Hand-over after visiting a contract machining group that runs its own cells and pays for every repair.

They need a floor-standing six-axis robot arm to load machine tools and hold parts against grinding belts, two shifts a day. We expect to sell 400 a year. They will pay about €30,000 for the arm without its cabinet.

What they asked for:
- 50 kg of gripper and part, its centre up to 200 mm ahead of the mounting face and 150 mm off centre.
- 2.15 m from the base's turning axis to the wrist centre.
- Machines stand all round it, so no blind sector.
- The three main axes at 140°/s or better, the wrist axes at 220°/s or better.
- Repeatability of ±0.1 mm.
- 600 kg at most, for their hall crane.
- IP54, against coolant mist and grinding dust.
- Wrist cables fail most on their present arms. A fitter must change one on site within a shift, with hand tools.
- After a repair, the axes must be set to zero without measuring equipment.

What it must fit:
- Plinths of 600 x 800 mm, with eight M20 bolts at (±200, ±150) and (±150, ±200) mm and 20 mm dowels on a 350 mm square.
- Gripper plates with a 40 mm spigot, 6 mm long, six M8 on a 100 mm circle, and an 8 mm and a 6 mm pin opposite each other on that circle.
- A cabinet on three-phase 380 V, 7.5 kW, whose two trunk cables end in size 24B plugs.
- 32 signal cores for the gripper, available at the elbow.

We are a foundry and machine shop. Tooling has to pay back at 400 a year, and we cannot grind gear teeth.

# The design

I start at the gripper, because every joint behind it carries what I allow there. The wrist needs some length. With 190 mm from the last bending axis to the mounting face, the load's centre lies 390 mm ahead of that axis and 150 mm aside. That is 50 × 9.81 × √(0.39² + 0.15²) = 205 N m on J5, plus about 12 from the wrist's own weight. J4 sees the same when the wrist is bent square. J6 sees 50 × 9.81 × 0.15 = 74 N m.

For the reach I take 250 mm from J1 forward to the shoulder, 870 mm of lower arm, and a forearm of 1,016 mm set 215 mm above the elbow axis. Stretched out, that gives 250 + 870 + √(1016² + 215²) = 2,158 mm.

**Does the shoulder need help?**

With the arm level, the payload alone puts up to 50 × 9.81 × 2.33 = 1,140 N m on J2. Estimated link masses bring it to about 2,800. A spring or gas balancer would relieve that, but it is one more thing for this buyer to service. A 320E-class reducer is rated at 3,136 N m, and a 28.4 N m motor gives 28.4 × 141 × 0.8 = 3,200 through it. So there is no balancer.

A parallel link could keep J3's motor down at the shoulder. That motor weighs 11 kg, and carrying it at the elbow costs J2 only 11 × 9.81 × 0.87 = 94 N m. The link would add bearings and restrict how far the arm folds back, so the motor rides at the elbow.

The lower arm is a single casting on the right of the shoulder. A forked arm would be stiffer sideways, but it would enclose both motors and have to be stripped to change one. The price is an offset: elbow, forearm, wrist and load hang about 0.27 m beside the arm's middle, or 138 × 9.81 × 0.27 = 365 N m of sideways bending or twist, plus 74 when the load lies off to the left. The arm is therefore a closed box with walls of 12 to 13 mm, open to the outside at a keyhole-shaped pocket round each hub.

**Iron below, aluminium above**

At 400 a year, I expect sand patterns to pay back and permanent moulds not to; quotes for both must confirm it. Welded links would need jigs, stress relief and nearly as much milling. Base, turret and lower arm are ductile iron, which is cheap and stiff. Of the three only the lower arm has to be lifted, and much of its weight lies close to J2. From the elbow outward everything loads J2 and J3, and iron would be 2.6 times as heavy, so elbow housing, gear cover, forearm and wrist body are A356. Draft is 1.5°, and most machined faces carry 3 mm of stock. The tool flange is 42CrMo4, turned, because gripper screws go in and out of it for years. Brackets and lids are laser-cut sheet.

**Six drives without bevel gears**

The usual compact wrist puts three motors behind the elbow and sends concentric shafts and bevel gears down the forearm. We cannot grind those gears, and they fill the space that cables need. I put J5's motor in the forearm's fork and J6's inside the wrist. They add about 50 N m to J3, which is rated at 1,430.

Every joint gets a bought cycloidal reducer whose own bearings carry the link; on J5 a ball bearing in the fork's other cheek helps.

- **J1:** the cables need the centre, so the motor stands 145 mm aside and drives 26:90 spur gears ahead of a 34.86:1 hollow reducer. Stretched out with load, I estimate 660 kg m². The 4,900 N m peak reaches 172°/s in about 0.4 s, before counting rotor inertia.
- **J2:** 2,800 N m against 3,136, at 160°/s.
- **J3:** about 1,150 N m against 1,430, the motor's limit: 14.3 × 125.2 × 0.8. It runs at 188°/s.
- **J4:** 217 N m against 260. The motor sits below the axis and drives 40:60 gears into a hollow 69:1 reducer.
- **J5:** 217 N m against 245, by a toothed belt 28:36 and an 81:1 reducer.
- **J6:** 74 N m against 120, straight into 81:1.

The four spur gears are bought with ground teeth. They stand ahead of the reducers, which divide their play. J1's 0.12 mm at a radius of 112.5 mm, divided by 34.86, is 0.07 mm at the wrist centre. Gears at the output would give 35 times that.

The elbow's weak place is the barrel wall that takes J3's moment into the neck. A haunch thickens it inside. I estimate 42 MPa at 4,000 N m, still to be proved with strain gauges.

**A full circle, and still a stop**

A fixed stop has width, so it steals part of the circle. J1 has a dog, 188 mm long overall, that swings ±25.4° between two buffers on the base. A peg under the turret pushes it aside, which leaves ±180° free. J5 stops at about ±128° on a pin in a groove. The controller alone limits J4 and J6.

**Cables**

The harness passes a sealed frame in the base, rises through a steel tube in J1's centre and is clamped on the turret. J1's twist is spread over the free metre between. From there a 34.5 mm conduit runs outside the turret, up inside the lower arm and out to a junction box at the elbow. A 37-contact socket behind it serves the gripper's signals.

One unbroken harness to the wrist would be cheaper, but the buyer would have to replace all of it when its last metre fails. J5 and J6 therefore have four leads of their own, with a plug at each end. The J4 tube's bushes have a 29 mm bore, so a 20 mm plug passes beside a 7 mm lead. In the forearm the leads lie in a seven-turn coil. From the elbow's clamp to the fork's grommet they have 2.4 m for 360°, or 150° a metre. J6's two leads continue in a rolling loop to a drum on the J5 axis.

**Building and mending it**

The J1 reducer is bolted into the turret, and the turret to the base from below, on an open stand. Then come the J1 motor, the J2 reducer and motor, the lower arm, and the elbow, built on the bench. Forearm and wrist form one unit that slides onto two dowels and is held by eleven M6 screws. Then the wrist's leads are drawn through.

Each reducer has a grease inlet on one side of its gearing and an outlet on the other. J1 to J5 are zeroed by a 6 mm pin pushed through one link into the next, J6 by a gauge on the flange.

**Check against the brief**

- Payload at the stated offset: missed, because an emergency stop would tilt J4's bearing with an estimated 2,500 N m, and it is allowed 2,000. Torque is met at rest on every axis but J2 with the estimated masses; J2, at about 90% of its rating with the present J4 unit, is to be checked again with the heavier one. The grinding belts' push comes on top of all these loads; the buyer has yet to state it.
- Reach: met, 2,158 mm.
- No blind sector: met, ±180°.
- Speeds: met by the gearing, if the supply suffices and J2's motor, rated at 4.4 kW, is confirmed by its supplier for the 8.5 kW peaks reckoned below, 160°/s at the slowest main axis and 260°/s at the slowest wrist axis; whether J4's larger unit still allows 220°/s is to be checked.
- Repeatability, and two-shift heating: to be tested. Life isn't shown: that of reducers and bearings must be calculated for the buyer's cycles.
- Mass: 530 kg by estimate as drawn, against 600; the larger J4 unit, wider castings and new stops must be added to the sum, and the arm weighed.
- Plinth: met with the given bolts and dowels; the 520 mm foot and the connector box stay within it. If the bolts are centred on the plinth, the connectors' housings overhang its rear edge by 15 mm, and their plugs by more; the buyer must confirm that there is room.
- Gripper plate and 24B plugs: met, with a 40 mm recess 8 mm deep, six M8 and opposite 8 and 6 mm pin holes on a 100 mm circle, and two size 24B housings.
- Signal cores: 37 contacts at the base and at the elbow; whether 32 cores fit the leads I have allowed for them is to be tested.
- Supply: 380 V met. The motors' ratings add up to 14.4 kW, so whether 7.5 kW covers real cycles is to be tested. Lifting the stretched, loaded arm at 140°/s takes 2,800 × 2.44 / 0.8 = 8.5 kW on J2 alone, so the cabinet needs a stronger supply unless the buyer can show that it stands such peaks.
- IP54: to be tested.
- Wrist cable within a shift: plugs and hand tools only; the time is to be tested.
- Zeroing without measuring equipment: met with pins on J1 to J5; J6's gauge isn't in the model yet and must be drawn.
- Price: not costed; bought parts, castings and machining must be added up against €30,000 before release. Sand castings, iron up to the elbow, no balancer and no bevel gears serve it.

There are weak spots, and the first two I can't accept. The end stops suit a slow overrun only, so a cell must not rely on them to bound its safety space. Before release, those of J1 to J3 must be rebuilt and crash-tested to halt the loaded arm from full speed without help from the brakes, which on J1 means 660 × 3.0² / 2 = 2,970 J plus the rotor's share. J4's bearing is allowed 2,000 N m of tilt. It sees under 800 at rest, but I estimate 2,500 in an emergency stop, so before patterns are cut a larger hollow unit, allowed a fifth more than that guess, 3,000, must take its place, be counted in the loads on J2 and J3, and be cleared with its supplier, with gear cover, elbow and forearm widened to hold it. J1's tilting load needs the same confirmation. The model still has the old end stops on J1 to J3 and the smaller J4 unit, with gear cover, elbow and forearm not yet widened. J6's motor comes out only through the front, together with its reducer, which makes it slow to change.

design.py (build123d, millimetres) builds the pieces and their assembly, and ends with product, the parts list, where each made piece names the folder of its shop programs. Its other words: bodies: what moves as one, the first standing still; joins: how the copies of a body hold; joints: a tree, each at 0 in the pose drawn; stops: copies that meet at the end of a range; couples: gears, screws, belts and cables; followers: pushed along until they touch; cables: drawn only; order: each copy with the way it comes from, and how far; show: about six seconds of the product at work; stands: false if it is held, hung or bolted down; mounted: what a wall, door or bench holds; pushed: stays until it is moved on; yearly: how many are made in a year; spec: the ratings, loads, sizes and flows of such a product; drives: what moves each axis; tools: tool points with their payload; unit: two parts of one bought reducer or screw. Part 1 of 5:

FILE: design.py
"""X is forward, y to its left, z up."""

import math
from functools import cache
from typing import NamedTuple

from build123d import *


# ---------------------------------------------------------------- axes and pose
SHOULDER_X, SHOULDER_Z = 250, 567
ARM_LENGTH, ELBOW_OFFSET, FOREARM_LENGTH, WRIST_LENGTH = 870, 215, 1016, 190
J2_POSE, J3_POSE = -19, -1.7  # from upright and from square; forward and down count positive

ARM = Pos(SHOULDER_X, 0, SHOULDER_Z) * Rot(0, J2_POSE, 0)
ELBOW = ARM * Pos(0, 0, ARM_LENGTH) * Rot(0, J3_POSE, 0)
FORE = ELBOW * Pos(0, 0, ELBOW_OFFSET)
WRIST = FORE * Pos(FOREARM_LENGTH, 0, 0)
FLOOR = Location()

# ---------------------------------------------------------------- shop standards
DRAFT, STOCK, FILLET = 1.5, 3, 6  # on sand castings
LEAD = 0.8  # lead-in chamfer of seats
RING_LEAD_ANGLE, RING_STRETCH = 30, 1.02  # of the lead-in that an O-ring slides down; of a ring in its groove
SEAL_LEAD = (1.5, 4)  # rise and length of the 20 degree cone that opens a seal's lip
SLIP, TIGHT, RACE_FIT = 0.04, 0.06, 0.02  # off a pilot; on a pressed tube; off the seat of an outer ring (N7)
GASKET, GASKET_GAP = 1, 0.8  # as cut; as squeezed
FINE_CORD, GLAND_WIDTH, GLAND_DEPTH, GLAND_LEAD = 1.5, 2.1, 1.15, 0.3  # face O-rings: squeezed 23%, in a recess filled to 73%
FLOAT = 0.5  # behind the outer ring of a bearing that only steadies
PITCH = {3: 0.5, 4: 0.7, 5: 0.8, 6: 1, 8: 1.25, 10: 1.5, 12: 1.75, 16: 2, 20: 2.5}
TAP_DRILL = {3: 2.5, 4: 3.3, 5: 4.2, 6: 5, 8: 6.8, 10: 8.5, 12: 10.2, 16: 14, 20: 17.5}
CLEAR = {3: 3.4, 4: 4.5, 5: 5.5, 6: 6.6, 8: 9, 10: 11, 12: 13.5, 16: 17.5}
HEAD = {3: 5.5, 4: 7, 5: 8.5, 6: 10, 8: 13, 10: 16, 12: 18, 16: 24}
SINK = {4: 8, 5: 9.5, 6: 11, 8: 14, 10: 17, 12: 20, 16: 26}  # counterbores and spot faces
HEX_KEY = {3: 2.5, 4: 3, 5: 4, 6: 5, 8: 6, 10: 8, 12: 10, 16: 14}
BUTTON = {5: (9.5, 3), 6: (10.5, 4), 12: (21, 8)}  # head and key of ISO 7380
LOCK_WASHER = {4: (7, 0.5), 5: (9, 0.6), 6: (10, 0.7), 12: (18, 1)}  # ribbed conical washers: diameter, and thickness when pressed flat
PIN_DEPTH = {6: (8, 8), 8: (9, 7), 10: (11, 11), 12: (13, 13)}  # of a diamond pin's shank in its link, and of its head in the carrier: the two floors keep it from walking
DRILL_POINT = 118
PLUG_SIZE, SMALL_PLUG_SIZE = 10, 6  # grease plugs
ZERO_PIN = 6  # at each axis's zero a gauge pin slides through a reamed hole in one link into one in the next
EARTH_FACE_D = 18  # milled bright and masked from the paint


# ---------------------------------------------------------------- planes, named by the way they face
def up(z, x=0, y=0):
    return Plane((x, y, z), (1, 0, 0), (0, 0, 1))


def down(z, x=0, y=0):
    return Plane((x, y, z), (1, 0, 0), (0, 0, -1))


def left(y, x=0, z=0):
    return Plane((x, y, z), (1, 0, 0), (0, 1, 0))


def right(y, x=0, z=0):
    return Plane((x, y, z), (1, 0, 0), (0, -1, 0))


def front(x, y=0, z=0):
    return Plane((x, y, z), (0, 1, 0), (1, 0, 0))


def rear(x, y=0, z=0):
    return Plane((x, y, z), (0, 1, 0), (-1, 0, 0))


def polar(radius, angle, centre=(0, 0)):
    return centre[0] + radius * math.cos(math.radians(angle)), centre[1] + radius * math.sin(math.radians(angle))


def outward(axis, radius, angle, along):
    """A plane that faces away from the x, y or z axis; the angle runs from the first of the two other axes to the second."""
    place, normal = list(polar(radius, angle)), list(polar(1, angle))
    place.insert("xyz".index(axis), along)
    normal.insert("xyz".index(axis), 0)
    return Plane(tuple(place), z_dir=tuple(normal))


def flipped(points):
    """The same places as seen from the other side of their plane."""
    return [(u, -v) for u, v in points]


def circle_of(diameter, count, start=0.0):
    return [polar(diameter / 2, start + 360 * k / count) for k in range(count)]


def corners(u, v, centre=(0, 0)):
    return [(centre[0] + a * u, centre[1] + b * v) for a, b in ((1, 1), (-1, 1), (-1, -1), (1, -1))]


# ---------------------------------------------------------------- sketches and features
def outline(*points):
    """A closed sketch through corners (u, v), or (u, v, radius) where they are rounded."""
    area = sum(a[0] * b[1] - b[0] * a[1] for a, b in zip(points, points[1:] + points[:1]))
    with BuildSketch() as sketch:
        Polygon(*[p[:2] for p in points][::1 if area > 0 else -1], align=None)
        for p in points:
            if len(p) > 2:
                fillet(sketch.vertices().sort_by_distance((*p[:2], 0))[0], p[2])
    return sketch.sketch


def disc(diameter, centre=(0, 0)):
    with BuildSketch() as sketch, Locations(centre):
        Circle(diameter / 2)
    return sketch.sketch


def oblong(width, height, radius=0, centre=(0, 0), angle=0):
    with BuildSketch() as sketch, Locations(centre):
        RectangleRounded(width, height, radius, angle) if radius else Rectangle(width, height, angle)
    return sketch.sketch


def slot(a, b, width):
    with BuildSketch() as sketch:
        SlotCenterPoint(((a[0] + b[0]) / 2, (a[1] + b[1]) / 2), b, width)
    return sketch.sketch


def raised(plane, sketch, height, draft=0, mode=Mode.ADD):
    """Extrudes a sketch from a plane, along its normal or (a negative height) against it."""
    for face in sketch.faces():
        face = face if face.normal_at().Z * height > 0 else -face
        extrude(plane.location * face, abs(height), taper=draft, mode=mode)


def parted(plane, sketch, above, below, draft=DRAFT, mode=Mode.ADD):
    """A casting's block that tapers away from its parting plane on both sides."""
    with BuildPart() as block:
        raised(plane, sketch, above, draft)
        raised(plane, sketch, -below, draft)
    add(block.part, mode=mode)


def turned(plane, profile, mode=Mode.ADD):
    """Revolves a profile of (radius, height) corners, or a sketch, about the plane's normal."""
    sketch = profile if isinstance(profile, Sketch) else outline(*profile)
    revolve(Plane(plane.origin, plane.x_dir, -plane.y_dir).location * sketch, Axis(plane.origin, plane.z_dir), mode=mode)


def taper(height):
    return abs(height) * math.tan(math.radians(DRAFT))


def blend(part, radius, where):
    """Rounds the edges whose middle passes the test."""
    fillet([e for e in part.edges() if where(e @ 0.5)], radius)


def lead_length(rise, angle=RING_LEAD_ANGLE):
    return rise / math.tan(math.radians(angle))


class Seat(NamedTuple):
    """A machined bore with a flat floor and a lead-in."""
    plane: Plane
    d: float
    depth: float
    lead: float = LEAD
    angle: float = 45

    def cutters(self):
        r = self.d / 2
        mouth = [(r + self.lead, 0), (r, -lead_length(self.lead, self.angle))] if self.lead else [(r, 0)]
        with BuildPart() as bore:
            turned(self.plane, [(0, 0), *mouth, (r, -self.depth), (0, -self.depth)])
        return [bore.part]


def ring_seat(plane, d, depth, cord):
    """The seat of a pilot that carries an O-ring: its mouth is wider than the ring."""
    return Seat(plane, d, depth, cord / 2, RING_LEAD_ANGLE)


def gland(plane, d):
    """The recess for an O-ring round a pilot."""
    return Seat(plane, d + 2 * GLAND_WIDTH, GLAND_DEPTH, 0)


def below(recess, depth, lead=GLAND_LEAD):
    """The pilot's seat under its O-ring; depth counts from the face."""
    return Seat(recess.plane.offset(-recess.depth), recess.d - 2 * GLAND_WIDTH, depth - recess.depth, lead)


class Facing(NamedTuple):
    """Stock milled off a face: round, or oblong if it has a height."""
    plane: Plane
    width: float
    height: float = 0
    stock: float = STOCK + 1
    radius: float = 10

    def cutters(self):
        with BuildPart() as layer:
            raised(self.plane, oblong(self.width, self.height, self.radius) if self.height else disc(self.width), self.stock)
        return [layer.part]


class Holes(NamedTuple):
    """A pattern of drilled holes on a plane; tapped to thread_depth, reamed, or counterbored to sink_depth. A drafted face may stand proud of the plane."""
    plane: Plane
    at: list
    d: float
    depth: float
    thread: int = 0
    thread_depth: float = 0
    sink: float = 0
    sink_depth: float = 0
    ream: bool = False
    proud: float = 0

    def places(self, lift=0.0):
        return [self.plane.location * Pos(u, v, lift) for u, v in self.at]

    def cutters(self):
        r = self.d / 2
        if self.thread:
            mouth = [(0, self.proud), (self.thread / 2, self.proud), (self.thread / 2, -self.thread_depth), (r, -self.thread_depth)]
        elif self.sink:
            mouth = [(0, STOCK), (self.sink / 2, STOCK), (self.sink / 2, -self.sink_depth), (r, -self.sink_depth)]
        else:
            mouth = [(0, 0), (r, 0)]
        with BuildPart() as drill:
            turned(Plane.XY, [*mouth, (r, -self.depth), (0, -self.depth - r / math.tan(math.radians(DRILL_POINT / 2)))])
        return [place * drill.part for place in self.places()]

    def threads(self):
        return [{"male": False, "d": self.thread, "pitch": PITCH[self.thread], "from": list(a.position), "to": list(b.position)} for a, b in zip(self.places(), self.places(-self.thread_depth))]


def tapped(plane, at, size, depth):
    return Holes(plane, at, TAP_DRILL[size], depth + math.ceil(2.5 * PITCH[size]), size, depth)


def tapped_through(plane, at, size, wall):
    return tapped(plane, at, size, wall + math.ceil(2 * PITCH[size]))


def cleared(plane, at, size, wall, sunk=0):
    return Holes(plane, at, CLEAR[size], wall + 1, sink=SINK[size] if sunk else 0, sink_depth=sunk)


def reamed(plane, at, d, depth):
    return Holes(plane, at, d, depth, ream=True)


def grease_port(plane, size, length):
    """A long drilling whose mouth is tapped for a plug."""
    return Holes(plane, [(0, 0)], TAP_DRILL[size], length, size, size + 4)


def machine(*features):
    add([cutter for feature in features for cutter in feature.cutters()], mode=Mode.SUBTRACT)


# ---------------------------------------------------------------- bought drives
class Motor(NamedTuple):
    """AC servo motor with a 24 V spring brake and an absolute encoder; its flange is z = 0 and its shaft points to +z."""
    name: str
    frame: float
    length: float
    flange: float
    pilot: float
    pcd: float
    screw: int
    shaft: float
    shaft_length: float
    key: float
    end_screw: int
    grams: int

    @property
    def bolts(self):
        return circle_of(self.pcd, 4, 45)

    @property
    def land(self):
        """The diameter of the nose with which a hub stands on the shaft's shoulder."""
        return self.shaft + 2 * HUB_LAND


MOTOR_180 = Motor("AC servo motor 180 frame 380 V 4.4 kW 28.4 N m, 4000 rpm at most, with long spigot, shaft seal, holding brake, absolute encoder and PTC thermal protector", 178, 276, 18, 114.3, 200, 12, 35, 79, 10, 12, 24000)
MOTOR_130 = Motor("AC servo motor 130 frame 380 V 3 kW 14.3 N m, 4200 rpm at most, with long spigot, shaft seal, holding brake, absolute encoder and PTC thermal protector", 130, 182, 12, 110, 145, 8, 22, 55, 6, 8, 11000)
MOTOR_80 = Motor("AC servo motor 80 frame 380 V 1 kW 3.2 N m, 5500 rpm at most, with long spigot, shaft seal, holding brake, absolute encoder and PTC thermal protector", 80, 150, 8, 70, 90, 6, 19, 35, 6, 6, 3600)
MOTOR_60 = Motor("AC servo motor 60 frame 380 V 600 W 1.9 N m, 6000 rpm at most, with long spigot, shaft seal, holding brake, absolute encoder and PTC thermal protector", 60, 140, 6, 50, 70, 5, 14, 30, 5, 5, 2200)
PILOT_HEIGHT = 5  # it carries the O-ring, and the shaft's shoulder is level with it
HUB_LAND, HUB_RELIEF = 2, 1  # a hub's nose is narrower than that shoulder, and holds the rest of its face clear of the fixed pilot
END_THREAD = {5: 12.5, 6: 16, 8: 19, 12: 28}  # depths of DIN 332 D
CAP_INSET = 6  # of the 130 frame's encoder cap


class Reducer(NamedTuple):
    """Cycloidal reducer with its own main bearings and output seal. Depths count from the carrier's face, z = 0, toward -z."""
    name: str
    carrier: float
    length: float
    case: float
    case_span: tuple
    flange: float
    flange_span: tuple
    bore: float
    case_screw: int
    case_bolts: list
    output_screw: int
    output_bolts: list
    dowel: int
    dowel_at: tuple
    way_at: tuple
    through_bolts: bool
    cord: float
    grams: tuple

    @property
    def case_sink(self):
        """The flanges have plain through holes; only J1's and J6's, which have the metal for it, hide their screws' heads."""
        return self.case_screw + 1 if self in (J1_REDUCER, J6_REDUCER) else 0

    @property
    def ring_depth(self):
        """Where the O-ring lies: on the spigot that sits in the grease room's wall, which is the front one on J4."""
        end = 0 if self is J4_REDUCER else 1
        return (self.flange_span[end] + self.case_span[end]) / 2

    @property
    def way(self):
        return 4.5 if self.through_bolts else 8

    @property
    def way_angle(self):
        return math.degrees(math.atan2(self.way_at[1], self.way_at[0]))

    @property
    def carrier_ring(self):
        """Cord and depth of the O-ring on the carrier's pilot."""
        return (FINE_CORD, 2.2) if self.through_bolts else (self.cord, 6)


J1_REDUCER = Reducer("hollow cycloidal reducer 200C, 1960 N m, 1:34.86", 260, 125, 290, (25, 121), 347, (25, 106), 82, 12, circle_of(318, 12, 15), 16, circle_of(200, 12, 15), 12, (100, 0), (0, -112), False, 3, (22000, 28000, 2000))
J2_REDUCER = Reducer("cycloidal reducer 320E, 3136 N m, 1:141", 245, 125, 284, (20, 102), 325, (43, 80), 56, 12, circle_of(304, 16, 11.25), 16,
                     [polar(100, group + 16 * k) for group in (50, 170, 290) for k in range(6)], 12, polar(80, 30), (0, -60), False, 3, (11000, 32000, 1200))
J3_REDUCER = Reducer("cycloidal reducer 160N, 1600 N m, 1:125.21", 179, 104, 202, (16, 84), 238, (38, 60), 38, 10, circle_of(220, 16, 11.25), 12, circle_of(145, 12, 15), 10, (55, 0), (-46, 0), False, 3, (3900, 17700, 500))
# J4's unit is a single-stage one of the TwinSpin 170 H class: its discs run on eccentrics of the hollow input shaft, which turns against the output, at 2990 rpm of 3200 allowed.
# Forearm, wrist and payload tilt its bearing with 720 N m at rest and 1400 on a J3 ramp; only an emergency stop brings 2500.
J4_REDUCER = Reducer("hollow-shaft cycloidal reducer size 170, single stage, bore 42, 420 N m, tilting moment 2000 N m, 1:69", 118, 77, 145, (25, 76), 170, (47, 73), 56, 6, circle_of(158, 16, 11.25),
                     8, circle_of(96, 12, 15), 6, (48, 0), (-36, 0), True, 2, (3000, 5200, 800))
# Nine M8 hold 710 N m by friction on a greased face, against J5's peak of 612.
J5_REDUCER = Reducer("cycloidal reducer size 140 with keyed input shaft, 245 N m, 1:81", 94, 56, 106, (8, 52), 140, (22, 38), 24, 5, circle_of(127, 12, 15), 8, circle_of(72, 9, 20),
                     8, (36, 0), polar(21, -120), True, 2, (1250, 2400, 150))
J6_REDUCER = J5_REDUCER._replace(name="cycloidal reducer size 147 with input gear, 245 N m, 1:81", flange=147, case_bolts=circle_of(135, 12, 15), way_at=polar(21, 80))
CARRIER_SINK = 11  # of the screws that pass through a carrier


class Gear(NamedTuple):
    module: float
    teeth: int
    width: float

    @property
    def pitch_radius(self):
        return self.module * self.teeth / 2

    @property
    def tip_radius(self):
        return self.pitch_radius + self.module


J1_GEAR, J1_PINION = Gear(2.5, 90, 25), Gear(2.5, 26, 25)
J4_GEAR, J4_PINION = Gear(1.5, 60, 18), Gear(1.5, 40, 18)
BACKLASH = 0.06  # off each wheel's teeth
BELT_PITCH, BELT_LENGTH, BELT_WIDTH, BELT_BACK, PITCH_LINE = 5, 625, 15, 1.7, 0.57  # HTD 5M
SMALL_PULLEY_TEETH, LARGE_PULLEY_TEETH = 28, 36
GROOVE_R, GROOVE_DEPTH, GROOVE_FLANK, GROOVE_TIP_R, BELT_TOOTH = 1.56, 2.16, 6, 0.48, (3.05, 2.06)  # ISO 13050, profile H5M
CONDUIT, CLAMP_WIDTH, CLAMP_STRIP, CLAMP_SCREW = 34.5, 18, 2, 6  # NW29
BUFFER_D, BUFFER_HEIGHT, J3_BUFFER_HEIGHT, BUFFER_THREAD, BUFFER_STUD = 30, 30, 12, 8, 10


class Clamp(NamedTuple):
    """A saddle clamp whose rubber lining closes to grip; what it holds runs along its x."""
    bore: float
    grip: float
    span: float

    @property
    def feet(self):
        return [(0, -self.span / 2), (0, self.span / 2)]


CONDUIT_CLAMP = Clamp(38, CONDUIT, 60)
HARNESS_CLAMP, LEAD_CLAMP = Clamp(60, 42, 76), Clamp(24, 18, 44)  # at the ends of the lengths that J1 and J4 twist
CLAMP_BORE, _, CLAMP_SPAN = CONDUIT_CLAMP

# ================================================================ base
FOOT, FOOT_D, FOOT_T, RELIEF, RELIEF_WIDTH = 520, 616, 25, 10, 120
DOME = ((212, FOOT_T), (198, 100), (170, 160))  # radius and height at its foot, flank and top
DOME_ROOM = ((199, FOOT_T), (190, 85), (170, 131))
BASE_TOP, DECK_Z, SEAT_RING_D, SEAT_RING_Z, CABLE_HOLE = 160, 130, 292, 180, 90
BOX_X, BOX_WIDTH, BOX_TOP = -380, 260, 180
TUNNEL_WIDTH, TUNNEL_Z = 226, (24, 146)
BULKHEAD_X, ENTRY_Z, ENTRY_WINDOW, ENTRY_BOLTS = (-222, -210), 80, (112, 36), corners(65, 16)  # a wall shuts the tunnel off from the open dome
# The dog is so long that the peg meets its tip 60 degrees off its axis even when it was left on a buffer, and so pushes it aside.
DOG_X, DOG_Z, DOG_T, DOG_WIDTH, DOG_LENGTH, DOG_PIN, DOG_SWING = -350, 183, 18, 36, 152, 16, 25.4
LUG_AT, LUG_ANGLE, LUG_SIZE, LUG_TOP = (-287, 95), 30, (50, 20), 215
EARTH_X, EARTH_Y = -350, -134
J1_ZERO_AT, J1_ZERO_Z, DRAIN_PAD_Y, DRAIN_Z = (-205, 95), 169, 185, 145
J1_FACE = down(BASE_TOP)

BASE_PADS = [Facing(down(0, x, y), 220, 220) for x, y in corners(160, 160)]
BASE_REAR = Facing(rear(BOX_X, 0, 95), 290, 200)
BASE_RING, BASE_SEAT = Facing(up(SEAT_RING_Z), SEAT_RING_D + 8), Seat(up(SEAT_RING_Z), J1_REDUCER.carrier, SEAT_RING_Z - BASE_TOP)
DOG_PAD = Facing(up(DOG_Z, DOG_X), 60)
FOOT_HOLES = Holes(up(FOOT_T), corners(200, 150) + corners(150, 200), 22, FOOT_T + 1, sink=33, sink_depth=1)
FOOT_PINS = reamed(up(FOOT_T), corners(175, 175), 20.03, FOOT_T + 2)  # 20 F7
EYE_HOLES = tapped_through(up(FOOT_T), corners(200, 200), 16, FOOT_T)
J1_BOLTS = cleared(down(DECK_Z - 1), J1_REDUCER.output_bolts, 16, BASE_TOP - DECK_Z + 1, 1)
J1_DOWEL = reamed(up(BASE_TOP), [J1_REDUCER.dowel_at], J1_REDUCER.dowel, PIN_DEPTH[J1_REDUCER.dowel][0])
DOG_HOLE = tapped(up(DOG_Z, DOG_X), [(0, 0)], 12, 20)
EARTH_FACE, EARTH_HOLES = Facing(right(EARTH_Y, EARTH_X, 46), 30, 76), tapped(right(EARTH_Y, EARTH_X), [(0, 40), (0, 70)], 6, 12)
BOND_FACE = Facing(down(DECK_Z - 4, -135, 60), EARTH_FACE_D)  # on a boss under the deck
BASE_EARTH_HOLE = tapped(BOND_FACE.plane, [(0, 0)], 6, 12)
ENTRY_HOLES = tapped_through(rear(BULKHEAD_X[0], 0, ENTRY_Z), ENTRY_BOLTS, 5, BULKHEAD_X[1] - BULKHEAD_X[0])
BOX_TOP_HOLE = tapped(up(BASE_TOP), [(-230, -81)], 6, 8)
J1_ZERO_HOLE = reamed(up(J1_ZERO_Z), [J1_ZERO_AT], ZERO_PIN, 14)
# J1's used grease leaves under the carrier and through the pad on the left
J1_DRAIN = Holes(up(BASE_TOP), flipped([J1_REDUCER.way_at]), J1_REDUCER.way, BASE_TOP - DRAIN_Z)
J1_DRAIN_GLAND = gland(up(BASE_TOP, *J1_DRAIN.at[0]), 10)
J1_OUTLET = grease_port(left(DRAIN_PAD_Y, 0, DRAIN_Z), PLUG_SIZE, DRAIN_PAD_Y - J1_DRAIN.at[0][1] + 2)
PLATE_Z = 95
PLATE_HOLES = tapped(rear(BOX_X, 0, PLATE_Z), corners(119, 50) + [(u, v) for u in (-95, -21, 52) for v in (-68, 77)], 5, 12)
LUG_FACES = [Plane((*polar(LUG_SIZE[1] / 2, side * (LUG_ANGLE - 90), (LUG_AT[0], side * LUG_AT[1])), 197), z_dir=(*polar(1, side * (LUG_ANGLE - 90)), 0)) for side in (1, -1)]
LUG_HOLES = [tapped_through(face, [(0, 0)], BUFFER_THREAD, LUG_SIZE[1]) for face in LUG_FACES]


def dome_section(foot, flank, top):
    with BuildSketch() as sketch:
        with BuildLine():
            ThreePointArc(foot, flank, top)
            Polyline(top, (0, top[1]), (0, foot[1]), foot)
        make_face()
    return sketch.sketch


@cache
def base_outside():
    with BuildSketch() as foot:
        Rectangle(FOOT, FOOT)
        Circle(FOOT_D / 2, mode=Mode.INTERSECT)
    with BuildSketch() as pads:
        add(foot.sketch)
        Rectangle(FOOT, RELIEF_WIDTH, mode=Mode.SUBTRACT)
        Rectangle(RELIEF_WIDTH, FOOT, mode=Mode.SUBTRACT)
        Circle(DOME_ROOM[0][0] + 4, mode=Mode.SUBTRACT)
    back = BOX_X - 2 * STOCK
    with BuildPart() as part:
        raised(up(RELIEF), oblong(-back, BOX_WIDTH, 0, (back / 2, 0)), BOX_TOP - RELIEF, DRAFT)
        raised(up(BASE_TOP), outline((-330, -60), (-330, 60), (-262, 100), (-280, 140), (10, 140), (10, -140), (-280, -140), (-262, -100)), 30, -DRAFT, Mode.SUBTRACT)
        turned(Plane.XY, dome_section(*DOME))
        raised(up(RELIEF), foot.sketch, FOOT_T - RELIEF, DRAFT)
        blend(part, FILLET, lambda p: p.X > -FOOT / 2 and RELIEF < p.Z < 100 and (abs(abs(p.Y) - BOX_WIDTH / 2) < 3 or abs(math.hypot(p.X, p.Y) - DOME[0][0]) < 0.1))
        raised(up(RELIEF), pads.sketch, -RELIEF - STOCK, DRAFT)
        raised(up(BASE_TOP), disc(SEAT_RING_D), SEAT_RING_Z + STOCK - BASE_TOP, DRAFT)
        raised(up(BASE_TOP + STOCK), disc(J1_REDUCER.carrier - 3 * STOCK), 30, -DRAFT, Mode.SUBTRACT)
        for side in (1, -1):
            raised(up(BASE_TOP), oblong(*LUG_SIZE, 4, (LUG_AT[0], side * LUG_AT[1]), side * LUG_ANGLE), LUG_TOP - BASE_TOP, DRAFT)
        raised(up(BASE_TOP), disc(52, (DOG_X, 0)), DOG_Z + STOCK - BASE_TOP, DRAFT)
        raised(up(100), oblong(40, 50, 4, (171, 0)), BASE_TOP - 100, DRAFT)
        raised(up(100), oblong(36, 40, 4, (0, DRAIN_PAD_Y - 20)), BASE_TOP - 100, DRAFT)
        raised(up(BASE_TOP), oblong(32, 36, 4, J1_ZERO_AT, -25), J1_ZERO_Z - BASE_TOP, DRAFT)
        raised(up(RELIEF), oblong(22, 20, 3, (EARTH_X, EARTH_Y + 10 - STOCK - 0.5)), 72, DRAFT)  # earth pad
    return part.part


@cache
def base_room():
    """The hollow under the deck, the cable hole and the tunnel to the connector plate"""
    with BuildPart() as part:
        turned(Plane.XY, dome_section(DOME_ROOM[0], DOME_ROOM[1], (DOME_ROOM[2][0], DECK_Z - 1)))
        raised(up(FOOT_T), disc(2 * DOME_ROOM[0][0]), -FOOT_T - 10)
        raised(up(DECK_Z - 5), disc(CABLE_HOLE), 50)
        raised(front(BOX_X - 10), outline(*[(u, v, 10) for u, v in corners(TUNNEL_WIDTH / 2, (TUNNEL_Z[1] - TUNNEL_Z[0]) / 2, (0, sum(TUNNEL_Z) / 2))]), 200)
        raised(front(BOX_X + 180), outline(*[(u, v, 10) for u, v in corners(TUNNEL_WIDTH / 2, 51, (0, TUNNEL_Z[0] + 51))]), 90)
        raised(BOND_FACE.plane.offset(STOCK), disc(EARTH_FACE_D - 1), -10, mode=Mode.SUBTRACT)
        with BuildSketch(front(BULKHEAD_X[0], 0, ENTRY_Z)):
            Rectangle(BOX_WIDTH, BOX_TOP)
            RectangleRounded(*ENTRY_WINDOW, 4, mode=Mode.SUBTRACT)
        extrude(amount=BULKHEAD_X[1] - BULKHEAD_X[0], mode=Mode.SUBTRACT)
    return part.part


def make_base():
    with BuildPart() as part:
        add(base_outside())
        add(base_room(), mode=Mode.SUBTRACT)
        machine(*BASE_PADS, BASE_REAR._replace(stock=8), BASE_RING, BASE_SEAT, DOG_PAD, EARTH_FACE, BOND_FACE, J1_DRAIN_GLAND)
        machine(FOOT_HOLES, FOOT_PINS, EYE_HOLES, J1_BOLTS, J1_DOWEL, DOG_HOLE, EARTH_HOLES, BASE_EARTH_HOLE, PLATE_HOLES, *LUG_HOLES)
        machine(ENTRY_HOLES, BOX_TOP_HOLE, J1_ZERO_HOLE, J1_DRAIN, J1_OUTLET)
    return part.part


# ================================================================ turret
TURRET_Z, TURRET_TOP, TURRET_D = BASE_TOP + J1_REDUCER.flange_span[1], 304, 350
NOSE_X, NOSE_Y, PLATE_STEP_X = 262, (-162, 78), 135
GEAR_DOME_D, GEAR_DOME_Z, GEAR_ROOM_D, GEAR_ROOM_Z = 268, 388, 242, 373
J1_MOTOR_Y, J1_MOTOR_Z, MOTOR_BOX = J1_GEAR.pitch_radius + J1_PINION.pitch_radius, 402, 186
J1_GEAR_Z, J1_BEARING_Z = 322, 360
J1_BEARING, J1_SEAL = (80, 100, 10), (60, 80, 8)  # 6816 and its lip seal
SHOULDER, SHOULDER_D, SHOULDER_Y = (SHOULDER_X, SHOULDER_Z), 340, (-90, 41)
J2_MOTOR_Y, J2_ROOM_Y, J2_MOTOR_ROOM = -16, -42, 262
WEB_Y, WEB_T = -86, 14
RIB_X, RIB_Y = (160, 222), -132
ARCH_Y, ARCH_WEB_Y = (-80, -35), (-64, -50)
ARCH = ((-190, 290), (-104, 508), (110, 640))
J2_STOP_R, J2_STOP_Y, J2_STOP_ANGLES = 192, -114, (166, -147)  # from the top, forward
STOP_BAR_X, STOP_BAR_Y, STOP_BAR_T, PEG_X, PEG_D, PEG_Z = (212, 262), (-150, 76), 28, 235, 44, 187
J2_ZERO_R, J2_ZERO_TOP = 175, 182
J2_FACE = right(SHOULDER_Y[0] - J2_REDUCER.flange_span[1])

TURRET_FACE = Facing(down(TURRET_Z, 22, -30), 520, 560)
TURRET_SEAT = ring_seat(down(TURRET_Z), J1_REDUCER.case, 21, J1_REDUCER.cord)
J1_BEARING_SEAT = Seat(down(J1_BEARING_Z), J1_BEARING[1] - RACE_FIT, J1_BEARING[2] + FLOAT)
J1_BEARING_FACE, J1_BEARING_RELIEF = Facing(down(J1_BEARING_Z), 136), Seat(down(J1_BEARING_Z + J1_BEARING_SEAT.depth), 94, 2.5, 0)
J1_SEAL_SEAT = Seat(J1_BEARING_RELIEF.plane.offset(-J1_BEARING_RELIEF.depth), J1_SEAL[1], J1_SEAL[2])
J1_MOTOR_FACE = Facing(up(J1_MOTOR_Z, 0, J1_MOTOR_Y), MOTOR_BOX + 12, MOTOR_BOX + 2, 10, 1)
J1_MOTOR_GLAND = gland(J1_MOTOR_FACE.plane, MOTOR_180.pilot)
J1_MOTOR_SEAT = below(J1_MOTOR_GLAND, 6)
J1_MOTOR_HOLES = tapped(up(J1_MOTOR_Z, 0, J1_MOTOR_Y), MOTOR_180.bolts, 12, 15)  # blind, to keep the grease in
J1_CASE_HOLES = tapped(down(TURRET_Z), J1_REDUCER.case_bolts, 12, 25)
SHOULDER_FACE, SHOULDER_SEAT = Facing(right(SHOULDER_Y[0], *SHOULDER), SHOULDER_D + 2), ring_seat(right(SHOULDER_Y[0], *SHOULDER), J2_REDUCER.case, 24, J2_REDUCER.cord)
J2_CASE_HOLES = tapped(right(SHOULDER_Y[0], *SHOULDER), J2_REDUCER.case_bolts, 12, 27)
J2_MOTOR_FACE, J2_MOTOR_GLAND = Facing(left(J2_MOTOR_Y, *SHOULDER), 244), gland(left(J2_MOTOR_Y, *SHOULDER), MOTOR_180.pilot)
J2_MOTOR_SEAT = below(J2_MOTOR_GLAND, J2_MOTOR_Y - J2_ROOM_Y + 1)
J2_MOTOR_HOLES = tapped(left(J2_MOTOR_Y, *SHOULDER), MOTOR_180.bolts, 12, 15)
STOP_BAR_HOLES = tapped(down(TURRET_Z), [(PEG_X, 120), (PEG_X, 60), (PEG_X, -55)], 12, 20)
PEG_HOLE = tapped(down(TURRET_Z), [(PEG_X, 0)], 16, 28)
CLAMP_ARM_HOLES = tapped_through(down(TURRET_Z), [(-202, 45), (-202, 82)], 8, TURRET_TOP - TURRET_Z + 3)
TURRET_FIXTURE_HOLES = cleared(down(TURRET_Z), flipped([(150, 140), (-114, 150)]), 8, TURRET_TOP - TURRET_Z + 3)  # on both sides of the J1 motor's seat
BRACKET_HOLES = tapped(left(ARCH_Y[1]), [(-164, -378), (-155, -404)], 6, 14)
HARNESS_POST_TURN, HARNESS_POST_T = -10, 14  # turned about J1, so that drill and driver pass beside the arch
HARNESS_POST = Plane((*polar(HARNESS_CLAMP.bore / 2, HARNESS_POST_TURN), 446), (0, 0, 1), (*polar(-1, HARNESS_POST_TURN), 0))
TURRET_CLIP_HOLES = tapped_through(HARNESS_POST, HARNESS_CLAMP.feet, CLAMP_SCREW, HARNESS_POST_T)
SHOULDER_PAD_X, SHOULDER_PAD = 418, (-38, 633)
SHOULDER_PAD_HOLES = tapped(front(SHOULDER_PAD_X, *SHOULDER_PAD), corners(15, 15, (6, 0)), 6, 10)
J2_INLET = grease_port(front(SHOULDER_PAD_X, -54, SHOULDER_PAD[1]), PLUG_SIZE, 62)
J1_VENT = tapped_through(up(GEAR_DOME_Z + 1), [(-76, -4)], PLUG_SIZE, 16)
J1_INLET = tapped_through(outward("z", GEAR_DOME_D / 2, -78, 347), [(0, 0)], PLUG_SIZE, (GEAR_DOME_D - GEAR_ROOM_D) / 2)
TURRET_PLUGS = [J1_VENT, J1_INLET, J2_INLET]
ARCH_HOLES = tapped_through(right(ARCH_WEB_Y[0]), [p for x in (-42, 42) for p in corners(12, 15, (x, 507))], 6, ARCH_WEB_Y[1] - ARCH_WEB_Y[0])  # for a user's hose clamps
TURRET_ZERO_HOLES = [reamed(down(TURRET_Z), flipped([J1_ZERO_AT]), ZERO_PIN, TURRET_TOP - TURRET_Z + 4), reamed(left(-38, *SHOULDER), [(0, -J2_ZERO_R)], ZERO_PIN, 51)]


def round_shoulder(radius, angle, centre=SHOULDER):
    """A place beside a pitch axis; the angle runs forward from the top."""
    return polar(radius, 90 - angle, centre)


def stop_block(radius, angle, way, width, depth, centre=(0, 0)):
    """The outline of a stop whose face lies on a radius; it reaches depth behind that face, forward (way 1) or back (-1)."""
    return oblong(width, depth, 3, polar(way * depth / 2, -angle, round_shoulder(radius, angle, centre)), 90 - angle)


def arch_band(outer, inner):
    """The strip between two offsets of the arch's back."""
    with BuildLine() as back:
        ThreePointArc(*ARCH)
    arc = back.edge()
    a, b = ([arc.arc_center + (arc @ t - arc.arc_center) * (1 - inset / arc.radius) for t in (0, 0.5, 1)] for inset in (outer, inner))
    with BuildSketch() as sketch:
        with BuildLine():
            ThreePointArc(*a)
            Line(a[2], b[2])
            ThreePointArc(*b[::-1])
            Line(b[0], a[0])
        make_face()
    return sketch.sketch


@cache
def turret_outside():
    low, box, web_rear = TURRET_Z - STOCK, MOTOR_BOX / 2, SHOULDER_X - SHOULDER_D / 2 + 12
    toe, brow = (NOSE_X, TURRET_Z), round_shoulder(SHOULDER_D / 2 - 0.5, 122)
    with BuildSketch() as plan:
        Circle(TURRET_D / 2)
        add(outline((0, -TURRET_D / 2), (PLATE_STEP_X, -TURRET_D / 2, 4), (PLATE_STEP_X + 2, NOSE_Y[0] - 1, 4), (NOSE_X - 3, NOSE_Y[0], 8), (NOSE_X + 2, 0), (NOSE_X, NOSE_Y[1], 8),
                    (box + 6, J1_MOTOR_Y + box - 10), (-box - 6, J1_MOTOR_Y + box - 10), polar(TURRET_D / 2, 158)))
        add(oblong(70, 68, 8, (-182, -63)))
        add(slot((-140, 65), J1_ZERO_AT, 22))  # ear over the base's zero pad
    with BuildPart() as plate:
        raised(up(low), plan.sketch, 50)
        parted(right(0), outline((-240, 200), (290, 200), (290, TURRET_TOP + 3), (-240, TURRET_TOP + 3)), 200, 250, mode=Mode.INTERSECT)
    with BuildPart() as housing:
        raised(up(low), disc(GEAR_DOME_D), 140)
        parted(right(0), outline((-150, 200), (150, 200), (150, GEAR_DOME_Z + 1), (-150, GEAR_DOME_Z + 1)), 150, 150, mode=Mode.INTERSECT)
    with BuildPart() as motor_box:
        raised(up(low), outline((box + 4, J1_MOTOR_Y - box, 10), (box - 1, J1_MOTOR_Y + box, 14), (1 - box, J1_MOTOR_Y + box, 14), (-box - 4, J1_MOTOR_Y - box, 10)), J1_MOTOR_Z + STOCK - low)
    with BuildPart() as apron:
        parted(right(0), outline(toe, brow, (brow[0] - 19, brow[1]), (toe[0] - 22, toe[1])), 170, 90)
        raised(front(200), outline((NOSE_Y[0], TURRET_Z), (NOSE_Y[1], TURRET_Z), (NOSE_Y[1], TURRET_TOP), (SHOULDER_Y[1] - 4, 390), (WEB_Y + 4, 390), (WEB_Y + 4, 380)), 250, mode=Mode.INTERSECT)
    with BuildSketch() as saddle:
        with Locations(SHOULDER):
            Circle(186)
            Circle(174, mode=Mode.SUBTRACT)
        add(outline(SHOULDER, round_shoulder(260, J2_STOP_ANGLES[0] + 3), round_shoulder(260, J2_STOP_ANGLES[1] - 3)), mode=Mode.INTERSECT)
    with BuildSketch() as arch_web:
        add(arch_band(5, 190))
        add(outline((-175, 295), (-128, 295), (-128, 398, 8), (-153, 398, 8)), mode=Mode.SUBTRACT)
        add(outline((-52, 280), (-52, 478, 30), (web_rear + 10, 478), (web_rear + 10, 280)), mode=Mode.SUBTRACT)
        add(outline((-240, 280), (240, 280), (240, 700), (-240, 700)), mode=Mode.INTERSECT)
    with BuildPart() as part:
        parted(right(0), disc(SHOULDER_D, SHOULDER), STOCK - SHOULDER_Y[0], SHOULDER_Y[1])
        blend(part, 6, lambda p: p.Y > SHOULDER_Y[1] - 0.1)
        parted(right(0), outline((web_rear, TURRET_Z + 4), (toe[0] + 2, toe[1] + 4), (brow[0] - 0.5, brow[1]), SHOULDER, (web_rear, SHOULDER_Z - 40)), -WEB_Y, SHOULDER_Y[1] - 4)
        for body in (plate, housing, motor_box, apron):
            add(body.part)
        raised(up(GEAR_DOME_Z - 5), disc(98), 8)  # boss of the lip seal
        raised(HARNESS_POST, oblong(74, HARNESS_CLAMP.span + 16, 4, (-27, 0)), -HARNESS_POST_T)
        for x in RIB_X:
            top = SHOULDER_Z - math.sqrt(180**2 - (SHOULDER_X - x) ** 2)
            raised(right(WEB_Y + 2), oblong(14, top - 285, 0, (x, (top + 285) / 2)), WEB_Y + 2 - RIB_Y, DRAFT)
        raised(right(WEB_Y + 2), saddle.sketch, 42, DRAFT)
        for angle, way in zip(J2_STOP_ANGLES, (1, -1)):
            raised(right(WEB_Y + 2), stop_block(J2_STOP_R + 4, angle, way, 42, 30, SHOULDER), 43, DRAFT)
        raised(right(ARCH_Y[1]), arch_band(0, 18), ARCH_Y[1] - ARCH_Y[0], DRAFT)
        raised(right(ARCH_WEB_Y[1]), arch_web.sketch, ARCH_WEB_Y[1] - ARCH_WEB_Y[0], DRAFT)
        blend(part, FILLET, lambda p: abs(math.hypot(p.X, p.Y) - GEAR_DOME_D / 2) < 0.1 and min(abs(p.Z - TURRET_TOP), abs(p.Z - GEAR_DOME_Z)) < 4)
        raised(front(SHOULDER_PAD_X, *SHOULDER_PAD), oblong(54, 48, 4), -32)
        raised(up(SHOULDER_Z + J2_ZERO_TOP, SHOULDER_X, -62), oblong(30, 48, 4), -21)  # zero pad
    return part.part


@cache
def turret_rooms():
    """The J1 gear case, and the shoulder's hollows on both sides of its motor wall"""
    box = MOTOR_BOX / 2 - 14
    with BuildPart() as gears:
        turned(Plane.XY, [(0, 250), (J1_REDUCER.case / 2 - STOCK, 250), (J1_REDUCER.case / 2 - STOCK, TURRET_Z + 18), (GEAR_ROOM_D / 2, TURRET_Z + 18), (GEAR_ROOM_D / 2, GEAR_ROOM_Z, 8), (64, GEAR_ROOM_Z, 4),
                          (62, J1_BEARING_Z - STOCK), (44, J1_BEARING_Z - STOCK), (44, J1_BEARING_Z + 10), (35, J1_BEARING_Z + 10), (35, 410), (0, 410)])
        raised(up(TURRET_TOP), oblong(2 * box, 2 * box, 20, (0, J1_MOTOR_Y)), GEAR_ROOM_Z - TURRET_TOP)
        raised(up(TURRET_TOP), disc(2 * HEAD[MOTOR_180.end_screw], (0, J1_MOTOR_Y)), -2)  # under the pinion's screw
        raised(up(GEAR_ROOM_Z), disc(MOTOR_180.pilot - 2 * STOCK, (0, J1_MOTOR_Y)), 45)
    with BuildPart() as shoulder:
        seat = J2_REDUCER.case / 2 - STOCK
        turned(left(0, *SHOULDER), [(0, -100), (seat, -100), (seat, SHOULDER_Y[0] + 21), (130, SHOULDER_Y[0] + 21), (130, J2_ROOM_Y, 6), (54, J2_ROOM_Y), (54, J2_MOTOR_Y + STOCK), (120, J2_MOTOR_Y + STOCK),
                                    (122, J2_MOTOR_Y - 2), (J2_MOTOR_ROOM / 2 + 14, J2_MOTOR_Y - 2, 8), (SHOULDER_D / 2 - 17, 50), (0, 50)])
    with BuildSketch() as hollow:
        add(outline((138, TURRET_TOP + 4, 8), (272, TURRET_TOP + 4, 8), (345, 420), (138, 470)))
        add(disc(SHOULDER_D + 2, SHOULDER), mode=Mode.SUBTRACT)
    with BuildPart() as web:
        raised(right(WEB_Y + WEB_T), hollow.sketch, -125)
    return gears.part, shoulder.part, web.part


def make_turret():
    with BuildPart() as part:
        add(turret_outside())
        add(turret_rooms(), mode=Mode.SUBTRACT)
        machine(TURRET_FACE, TURRET_SEAT, J1_BEARING_FACE, J1_BEARING_SEAT, J1_BEARING_RELIEF, J1_SEAL_SEAT, J1_MOTOR_FACE, J1_MOTOR_GLAND, J1_MOTOR_SEAT)
        machine(SHOULDER_FACE, SHOULDER_SEAT, J2_MOTOR_FACE, J2_MOTOR_GLAND, J2_MOTOR_SEAT)
        machine(J1_MOTOR_HOLES, J1_CASE_HOLES, J2_CASE_HOLES, J2_MOTOR_HOLES, STOP_BAR_HOLES, PEG_HOLE, CLAMP_ARM_HOLES, TURRET_FIXTURE_HOLES, BRACKET_HOLES, TURRET_CLIP_HOLES, SHOULDER_PAD_HOLES, ARCH_HOLES, *TURRET_PLUGS, *TURRET_ZERO_HOLES)
    return part.part


# ================================================================ lower arm
ARM_INNER_Y, ARM_WALL, ARM_BACK_R, ARM_FRONT_R = -202, 12, 2000, 880
# Each hub ends 2 short of the heads of its reducer's case screws
LOW_HUB_D, LOW_HUB_Y, LOW_POCKET_D, LOW_FLOOR_Y, LOW_COVER_Y = 322, -141, 282, -192, -212
TOP_HUB_D, TOP_HUB_Y, TOP_POCKET_D, TOP_FLOOR_Y, TOP_COVER_Y = 230, -124, 202, -170, -194
TOP_HUB = (0, ARM_LENGTH)
LOW_LOBE, TOP_LOBE = ((-46, 188), 130), ((-52, 754), 106)  # centre and width of the conduit openings
CAP_D, CAP_Y = 80, -243
HOLLOW_TIP_R = 6  # where the hollow runs out between a pocket and the arm's side
ARM_CROWN = ((-190, -80, -218, 900), (-40, -80, -272, 900), (120, -62, -314, 470), (300, -65, -336, 175), (480, -72, -339, 125), (660, -58, -324, 135), (830, -35, -295, 290), (1010, -20, -246, 600))  # z, x and y of the ridge, radius across
ARM_GROOVE, ARM_GROOVE_SIZE = ((86, 786), (-100, 410), (-160, 20)), (6, 2)
ARM_PADS, ARM_PAD_SPAN, ARM_PAD_WIDTH = ((-60, 312, -345), (-52, 651, -332)), 44, 30
J2_LUGS, J2_LUG, J2_WEB = (20.5, -46.5), (40, 38), (58, 56)  # angles of the faces that carry the buffers; width and depth of a lug and of its web
J3_STOP_R, J3_STOP_Y, J3_LUGS, J3_LUG, J3_WEB = 139, -114, (149, -142), (36, 30), (48, 34)
J3_ZERO_AT, ZERO_RIM = (-20, -128), 7  # from the J3 axis; metal beyond a zero hole's centre
J3_FACE = right(-150)
WEB_ENDS, ZERO_PAD_ENDS = (-133, -118), (-136, -118)  # outside the screws' heads they reach past the hubs' faces

ARM_HUB_FACES = [Facing(plane, 2 * math.hypot(*unit.case_bolts[0]) + HEAD[unit.case_screw] + 4, stock=end + 1 - plane.origin.Y)
                 for plane, unit, end in zip((left(LOW_HUB_Y), left(TOP_HUB_Y, *TOP_HUB)), (J2_REDUCER, J3_REDUCER), WEB_ENDS)]
ARM_SKIRTS = [Seat(left(LOW_HUB_Y), J2_REDUCER.case + 6, 12), Seat(left(TOP_HUB_Y, *TOP_HUB), J3_REDUCER.case + 6, 13)]
ARM_SEATS = [ring_seat(skirt.plane.offset(-skirt.depth), unit.carrier, depth, unit.cord) for skirt, unit, depth in zip(ARM_SKIRTS, (J2_REDUCER, J3_REDUCER), (17, 13))]
J2_BOLTS = cleared(right(LOW_FLOOR_Y - 1), J2_REDUCER.output_bolts, 16, 23, 1)
J3_BOLTS = cleared(right(TOP_FLOOR_Y - 1, *TOP_HUB), J3_REDUCER.output_bolts, 12, 21, 1)
J2_DOWEL = reamed(left(J2_FACE.origin.Y), [(J2_REDUCER.dowel_at[0], -J2_REDUCER.dowel_at[1])], J2_REDUCER.dowel, PIN_DEPTH[J2_REDUCER.dowel][0])
J3_DOWEL = reamed(left(J3_FACE.origin.Y, *TOP_HUB), [J3_REDUCER.dowel_at], J3_REDUCER.dowel, PIN_DEPTH[J3_REDUCER.dowel][0])
LOW_COVER_HOLES = tapped(right(LOW_COVER_Y), circle_of(258, 3, 30), 5, 10)
TOP_COVER_HOLES = tapped(right(TOP_COVER_Y, *TOP_HUB), circle_of(182, 3, 90), 5, 10)
COVER_POSTS = [Facing(Plane(place), 18) for holes in (LOW_COVER_HOLES, TOP_COVER_HOLES) for place in holes.places()]
ARM_PAD_FACES = [Facing(right(y, x, z), ARM_PAD_SPAN + 50, 50) for x, z, y in ARM_PADS]
ARM_PAD_HOLES = [tapped(right(y, x, z), [(-ARM_PAD_SPAN / 2, 0), (ARM_PAD_SPAN / 2, 0)], 8, 10) for x, z, y in ARM_PADS]
ARM_CLAMP_HOLES = [tapped_through(right(ARM_INNER_Y - ARM_WALL, *centre), [(-CLAMP_SPAN / 2, 0), (CLAMP_SPAN / 2, 0)], CLAMP_SCREW, ARM_WALL) for centre, _ in (LOW_LOBE, TOP_LOBE)]
ARM_FIXTURE_HOLES = cleared(right(ARM_INNER_Y - ARM_WALL, TOP_LOBE[0][0], 712), [(-18, 0), (18, 0)], 6, ARM_WALL)
ARM_EARTH_FACE = Facing(right(ARM_INNER_Y - ARM_WALL - 2, -82, 160), EARTH_FACE_D)  # on a boss
ARM_EARTH_HOLE = tapped_through(ARM_EARTH_FACE.plane, [(0, 0)], 6, ARM_WALL + 2)
ARM_ZERO_PADS = [left(ZERO_PAD_ENDS[0], 0, J2_ZERO_R), left(ZERO_PAD_ENDS[1], J3_ZERO_AT[0], ARM_LENGTH + J3_ZERO_AT[1])]
ARM_ZERO_HOLES = [reamed(pad, [(0, 0)], ZERO_PIN, 16) for pad in ARM_ZERO_PADS]

ARM_PLUGS = [tapped_through(J2_BOLTS.plane, [J2_REDUCER.way_at], PLUG_SIZE, 23), tapped_through(J3_BOLTS.plane, [J3_REDUCER.way_at], PLUG_SIZE, 21)]  # outlets beyond the gearing


def lug_face(radius, angle, way, y, centre=(0, 0)):
    """The face of a lug that looks forward (way 1) or back (-1) round a pitch axis."""
    x, z = round_shoulder(radius, angle, centre)
    dx, dz = polar(way, -angle)
    return Plane((x, y, z), (0, 1, 0), (dx, 0, dz))


ARM_LUG_FACES = [lug_face(J2_STOP_R, J2_LUGS[0], 1, J2_STOP_Y), lug_face(J2_STOP_R, J2_LUGS[1], -1, J2_STOP_Y),
                 lug_face(J3_STOP_R, J3_LUGS[0], -1, J3_STOP_Y, TOP_HUB), lug_face(J3_STOP_R, J3_LUGS[1], 1, J3_STOP_Y, TOP_HUB)]
ARM_LUG_HOLES = [tapped(face, [(0, 0)], BUFFER_THREAD, BUFFER_STUD + 3)._replace(proud=taper(BUFFER_D)) for face in ARM_LUG_FACES]


def arm_outline(inset=0.0):
    """Both hubs, with a convex arc along the back and a hollow one along the front."""
    low, top = LOW_HUB_D / 2, TOP_HUB_D / 2
    sides = []
    for radius, way in ((ARM_BACK_R, -1), (ARM_FRONT_R, 1)):
        a, b = radius + way * low, radius + way * top
        z = (a * a - b * b + ARM_LENGTH**2) / (2 * ARM_LENGTH)
        centre = Vector(math.sqrt(a * a - z * z), z)
        sides.append([centre + (Vector(hub) - centre).normalized() * (radius + way * inset) for hub in ((0, 0), (0, ARM_LENGTH / 2), TOP_HUB)])
    back, face = sides
    with BuildSketch() as sketch:
        with BuildLine():
            ThreePointArc(*face)
            ThreePointArc(face[2], (0, ARM_LENGTH + top - inset), back[2])
            ThreePointArc(*back[::-1])
            ThreePointArc(back[0], (0, inset - low), face[0])
        make_face()
    return sketch.sketch


def arm_crown(inset=0.0):
    """All that lies inside the arm's crowned outer face."""
    sections = []
    for z, ridge_x, ridge_y, radius in ARM_CROWN:
        a, b = (Vector(x, ridge_y + inset + (x - ridge_x) ** 2 / (2 * radius), z) for x in (-215, 185))
        pull = Vector((a.X + b.X) / 2, a.Y + (a.X - ridge_x) / radius * (b.X - a.X) / 2, z)
        with BuildLine() as line:
            Bezier(a, pull, b)
            Polyline(b, (b.X, 50, z), (a.X, 50, z), a)
        sections.append(Face(line.wire()))
    with BuildPart() as part:
        loft(sections)
    return part.part


def keyhole(hub, diameter, lobe):
    with BuildSketch() as sketch:
        add(disc(diameter, hub))
        add(slot(hub, *lobe))
    return sketch.sketch


@cache
def arm_outside():
    with BuildSketch() as line:
        with BuildLine() as path:
            ThreePointArc(*ARM_GROOVE)
        SlotArc(path.edge(), ARM_GROOVE_SIZE[0])
    with BuildPart() as groove:
        raised(right(-260), line.sketch, 100)
        add(arm_crown(ARM_GROOVE_SIZE[1]), mode=Mode.SUBTRACT)
    with BuildPart() as part:
        raised(right(ARM_INNER_Y), arm_outline(), 145, DRAFT)
        add(arm_crown(), mode=Mode.INTERSECT)
        fillet(part.faces().sort_by(Axis.Y)[0].edges(), 6)
        add(groove.part, mode=Mode.SUBTRACT)
        for x, z, y in ARM_PADS:
            raised(right(y + 26), slot((x - ARM_PAD_SPAN / 2, z), (x + ARM_PAD_SPAN / 2, z), ARM_PAD_WIDTH + 1), 26 + STOCK, DRAFT)
        raised(left(ARM_INNER_Y), disc(LOW_HUB_D - 1), LOW_HUB_Y + STOCK - ARM_INNER_Y, DRAFT)
        raised(left(ARM_INNER_Y, *TOP_HUB), disc(TOP_HUB_D - 1), TOP_HUB_Y + STOCK - ARM_INNER_Y, DRAFT)
        for hub, web_end, radius, lug, web, lugs in (((0, 0), WEB_ENDS[0], J2_STOP_R, J2_LUG, J2_WEB, zip(J2_LUGS, (-1, 1))), (TOP_HUB, WEB_ENDS[1], J3_STOP_R, J3_LUG, J3_WEB, zip(J3_LUGS, (1, -1)))):
            for angle, way in lugs:  # a deeper web backs each stop lug and ties it to its hub
                shifted = polar(-way * taper(J2_STOP_Y - ARM_INNER_Y), -angle, hub)
                raised(right(ARM_INNER_Y), stop_block(radius, angle, way, *lug, shifted), ARM_INNER_Y - J2_STOP_Y - BUFFER_D / 2 - 1, DRAFT)
                raised(right(ARM_INNER_Y), stop_block(radius - (web[0] - lug[0]) / 2 - 5, angle, way, *web, polar(way, -angle, shifted)), ARM_INNER_Y - web_end, DRAFT)
        for pad, way in zip(ARM_ZERO_PADS, (1, -1)):
            raised(pad, oblong(22, 30, 4, (0, way * (15 - ZERO_RIM))), ARM_INNER_Y - pad.origin.Y, -DRAFT)
    return part.part


@cache
def arm_room():
    """Both keyhole pockets, and the hollow that joins them and runs on beside them."""
    floor = ARM_INNER_Y - ARM_WALL
    with BuildSketch() as shank:
        add(arm_outline(ARM_WALL + 1))
        for hub, d, (centre, width) in (((0, 0), LOW_POCKET_D, LOW_LOBE), (TOP_HUB, TOP_POCKET_D, TOP_LOBE)):
            add(keyhole(hub, d + 2 * ARM_WALL, (centre, width + 2 * ARM_WALL)), mode=Mode.SUBTRACT)
        sides = shank.edges().sort_by(SortBy.LENGTH)[-2:]
        fillet(sides.vertices(), HOLLOW_TIP_R)
    with BuildPart() as part:
        raised(right(floor), shank.sketch, 130)
        add(arm_crown(ARM_WALL + 1), mode=Mode.INTERSECT)
        raised(right(floor), slot(LOW_LOBE[0], TOP_LOBE[0], 76), 56)  # windows for the conduit
        raised(right(floor), keyhole((0, 0), LOW_POCKET_D, LOW_LOBE), 130)
        raised(right(floor), keyhole(TOP_HUB, TOP_POCKET_D, TOP_LOBE), 130)
        raised(right(LOW_FLOOR_Y - 1), disc(LOW_POCKET_D - 1), 30)
        raised(right(TOP_FLOOR_Y - 1), disc(TOP_POCKET_D - 1, TOP_HUB), 50)
        turned(right(0), [(0, 180), (CAP_D / 2 + 1, 180), (CAP_D / 2, -CAP_Y, 3), (0, -CAP_Y)], Mode.SUBTRACT)
        turned(right(0, *TOP_HUB), [(0, 160), (34, 160), (32, 184, 4), (0, 184)], Mode.SUBTRACT)
        for holes in (LOW_COVER_HOLES, TOP_COVER_HOLES):
            for at in holes.at:
                raised(holes.plane.offset(STOCK), disc(17, at), -35, mode=Mode.SUBTRACT)
        raised(ARM_EARTH_FACE.plane.offset(STOCK), disc(EARTH_FACE_D - 1), -10, mode=Mode.SUBTRACT)
    return part.part


@cache
def arm_hub_rooms():
    """The cast hollows that take the two carriers and the ends of their input gears"""
    rooms = []
    for skirt, seat, nose, depth in zip(ARM_SKIRTS, ARM_SEATS, (26, 20), (58, 22)):
        step, floor = STOCK - skirt.depth, STOCK - skirt.depth - seat.depth
        with BuildPart() as room:
            turned(skirt.plane, [(0, 8), (skirt.d / 2 - STOCK, 8), (skirt.d / 2 - STOCK - 1, step), (seat.d / 2 - STOCK, step), (seat.d / 2 - STOCK - 0.5, floor), (nose, floor), (nose - 2, floor - depth - STOCK, 6), (0, floor - depth - STOCK)])
        rooms.append(room.part)
    return rooms


def make_lower_arm():
    with BuildPart() as part:
        add(arm_outside())
        add([arm_room(), *arm_hub_rooms()], mode=Mode.SUBTRACT)
        machine(*ARM_HUB_FACES, *ARM_SKIRTS, *ARM_SEATS, *COVER_POSTS, *ARM_PAD_FACES, ARM_EARTH_FACE)
        machine(J2_BOLTS, J3_BOLTS, J2_DOWEL, J3_DOWEL, LOW_COVER_HOLES, TOP_COVER_HOLES, *ARM_PAD_HOLES, *ARM_CLAMP_HOLES, ARM_FIXTURE_HOLES, ARM_EARTH_HOLE, *ARM_LUG_HOLES, *ARM_ZERO_HOLES, *ARM_PLUGS)
    return part.part


# ================================================================ elbow housing and J4 gear cover
ELBOW_HUB_D, ELBOW_Y, NECK_Y = 244, (-90, 15), (-83, 10)
HUB_CONE_Y, HUB_END, HUB_END_D = -62, (9, 13), 222  # the hub narrows toward its motor, from below and behind
HUB_PAD = down(-107, 30, 3)
J3_MOTOR_Y, J3_ROOM_Y, J3_MOTOR_ROOM = -18, -43, 200
BARREL_D, EGG_D, EGG_DROP, SEAM_X, COVER_X = 206, 218, 38, 305, 360
ELBOW_WALL, J4_MOTOR_X, J4_WALL_X, GEAR_CASE_WALL, BOLT_RIM = 12, 254, 270, 17.5, 8.5
# The neck is a closed box up to a deck under the J4 leads
NECK_WALL, DECK_TOP, NECK_LEFT = 14, 192, ((130, NECK_Y[1]), (J4_MOTOR_X - 10, -5))  # the left wall draws in toward the motor's seat
# The barrel's right wall alone takes J3's moment into the neck, so a haunch thickens it inside, most at the back edge: 42 MPa at J3's peak torque.
HAUNCH, HAUNCH_BLENDS = ((80, -52, 280), (J4_MOTOR_X, -68, 296)), (20, 66)  # x, inner face and roof at both ends; its fillets to deck and roof
CORE_WINDOWS = ((40, (112, 124)), (36, (188, 143)))  # in the left wall: diameter, x and z
J4_MOTOR_AT = polar(J4_GEAR.pitch_radius + J4_PINION.pitch_radius, -45)  # y and z from the J4 axis
J4_SEAL = (38, 50, 7)
J4_FACE = front(385)
ELBOW_BACK, BACK_BLEND = ((-70, 99), (104, 200), (182, 320)), 80  # the slope of its back
ELBOW_LUG, ELBOW_LUG_R, ELBOW_LUG_Y = (49, 63), (119, 154, 174), -130  # angles of the J3 stop's two faces; its inner edge, and its outer one at tip and root
SIDE_PAD, SIDE_PAD_Y, SIDE_PAD_SPAN, CLAMP_PAD, CLAMP_PAD_Y = (172, 213), -101, 48, (182, 252), -96
J4_COVER_BOLTS = [polar(BARREL_D / 2 - BOLT_RIM, a) for a in (14, 52, 90, 128, 166)] + [polar(EGG_D / 2 - BOLT_RIM, a, (0, -EGG_DROP)) for a in (186, 220, 253, 287, 320, 354)]
J4_COVER_PINS = [polar(BARREL_D / 2 - BOLT_RIM, 71), polar(EGG_D / 2 - BOLT_RIM, 236, (0, -EGG_DROP))]
COVER_DOWEL = (6, 32, 10)  # diameter, length and depth in the elbow: they guide the forearm before its tube meets the seal
J4_MOTOR = (J4_MOTOR_AT[0], ELBOW_OFFSET + J4_MOTOR_AT[1])


ELBOW_FACE, ELBOW_SEAT = Facing(right(ELBOW_Y[0]), ELBOW_HUB_D + 1, stock=ELBOW_Y[0] - ELBOW_LUG_Y + 1), ring_seat(right(ELBOW_Y[0]), J3_REDUCER.case, 26, J3_REDUCER.cord)
J3_CASE_HOLES = tapped(right(ELBOW_Y[0]), J3_REDUCER.case_bolts, 10, 22)
J3_MOTOR_FACE, J3_MOTOR_GLAND = Facing(left(J3_MOTOR_Y), 178), gland(left(J3_MOTOR_Y), MOTOR_130.pilot)
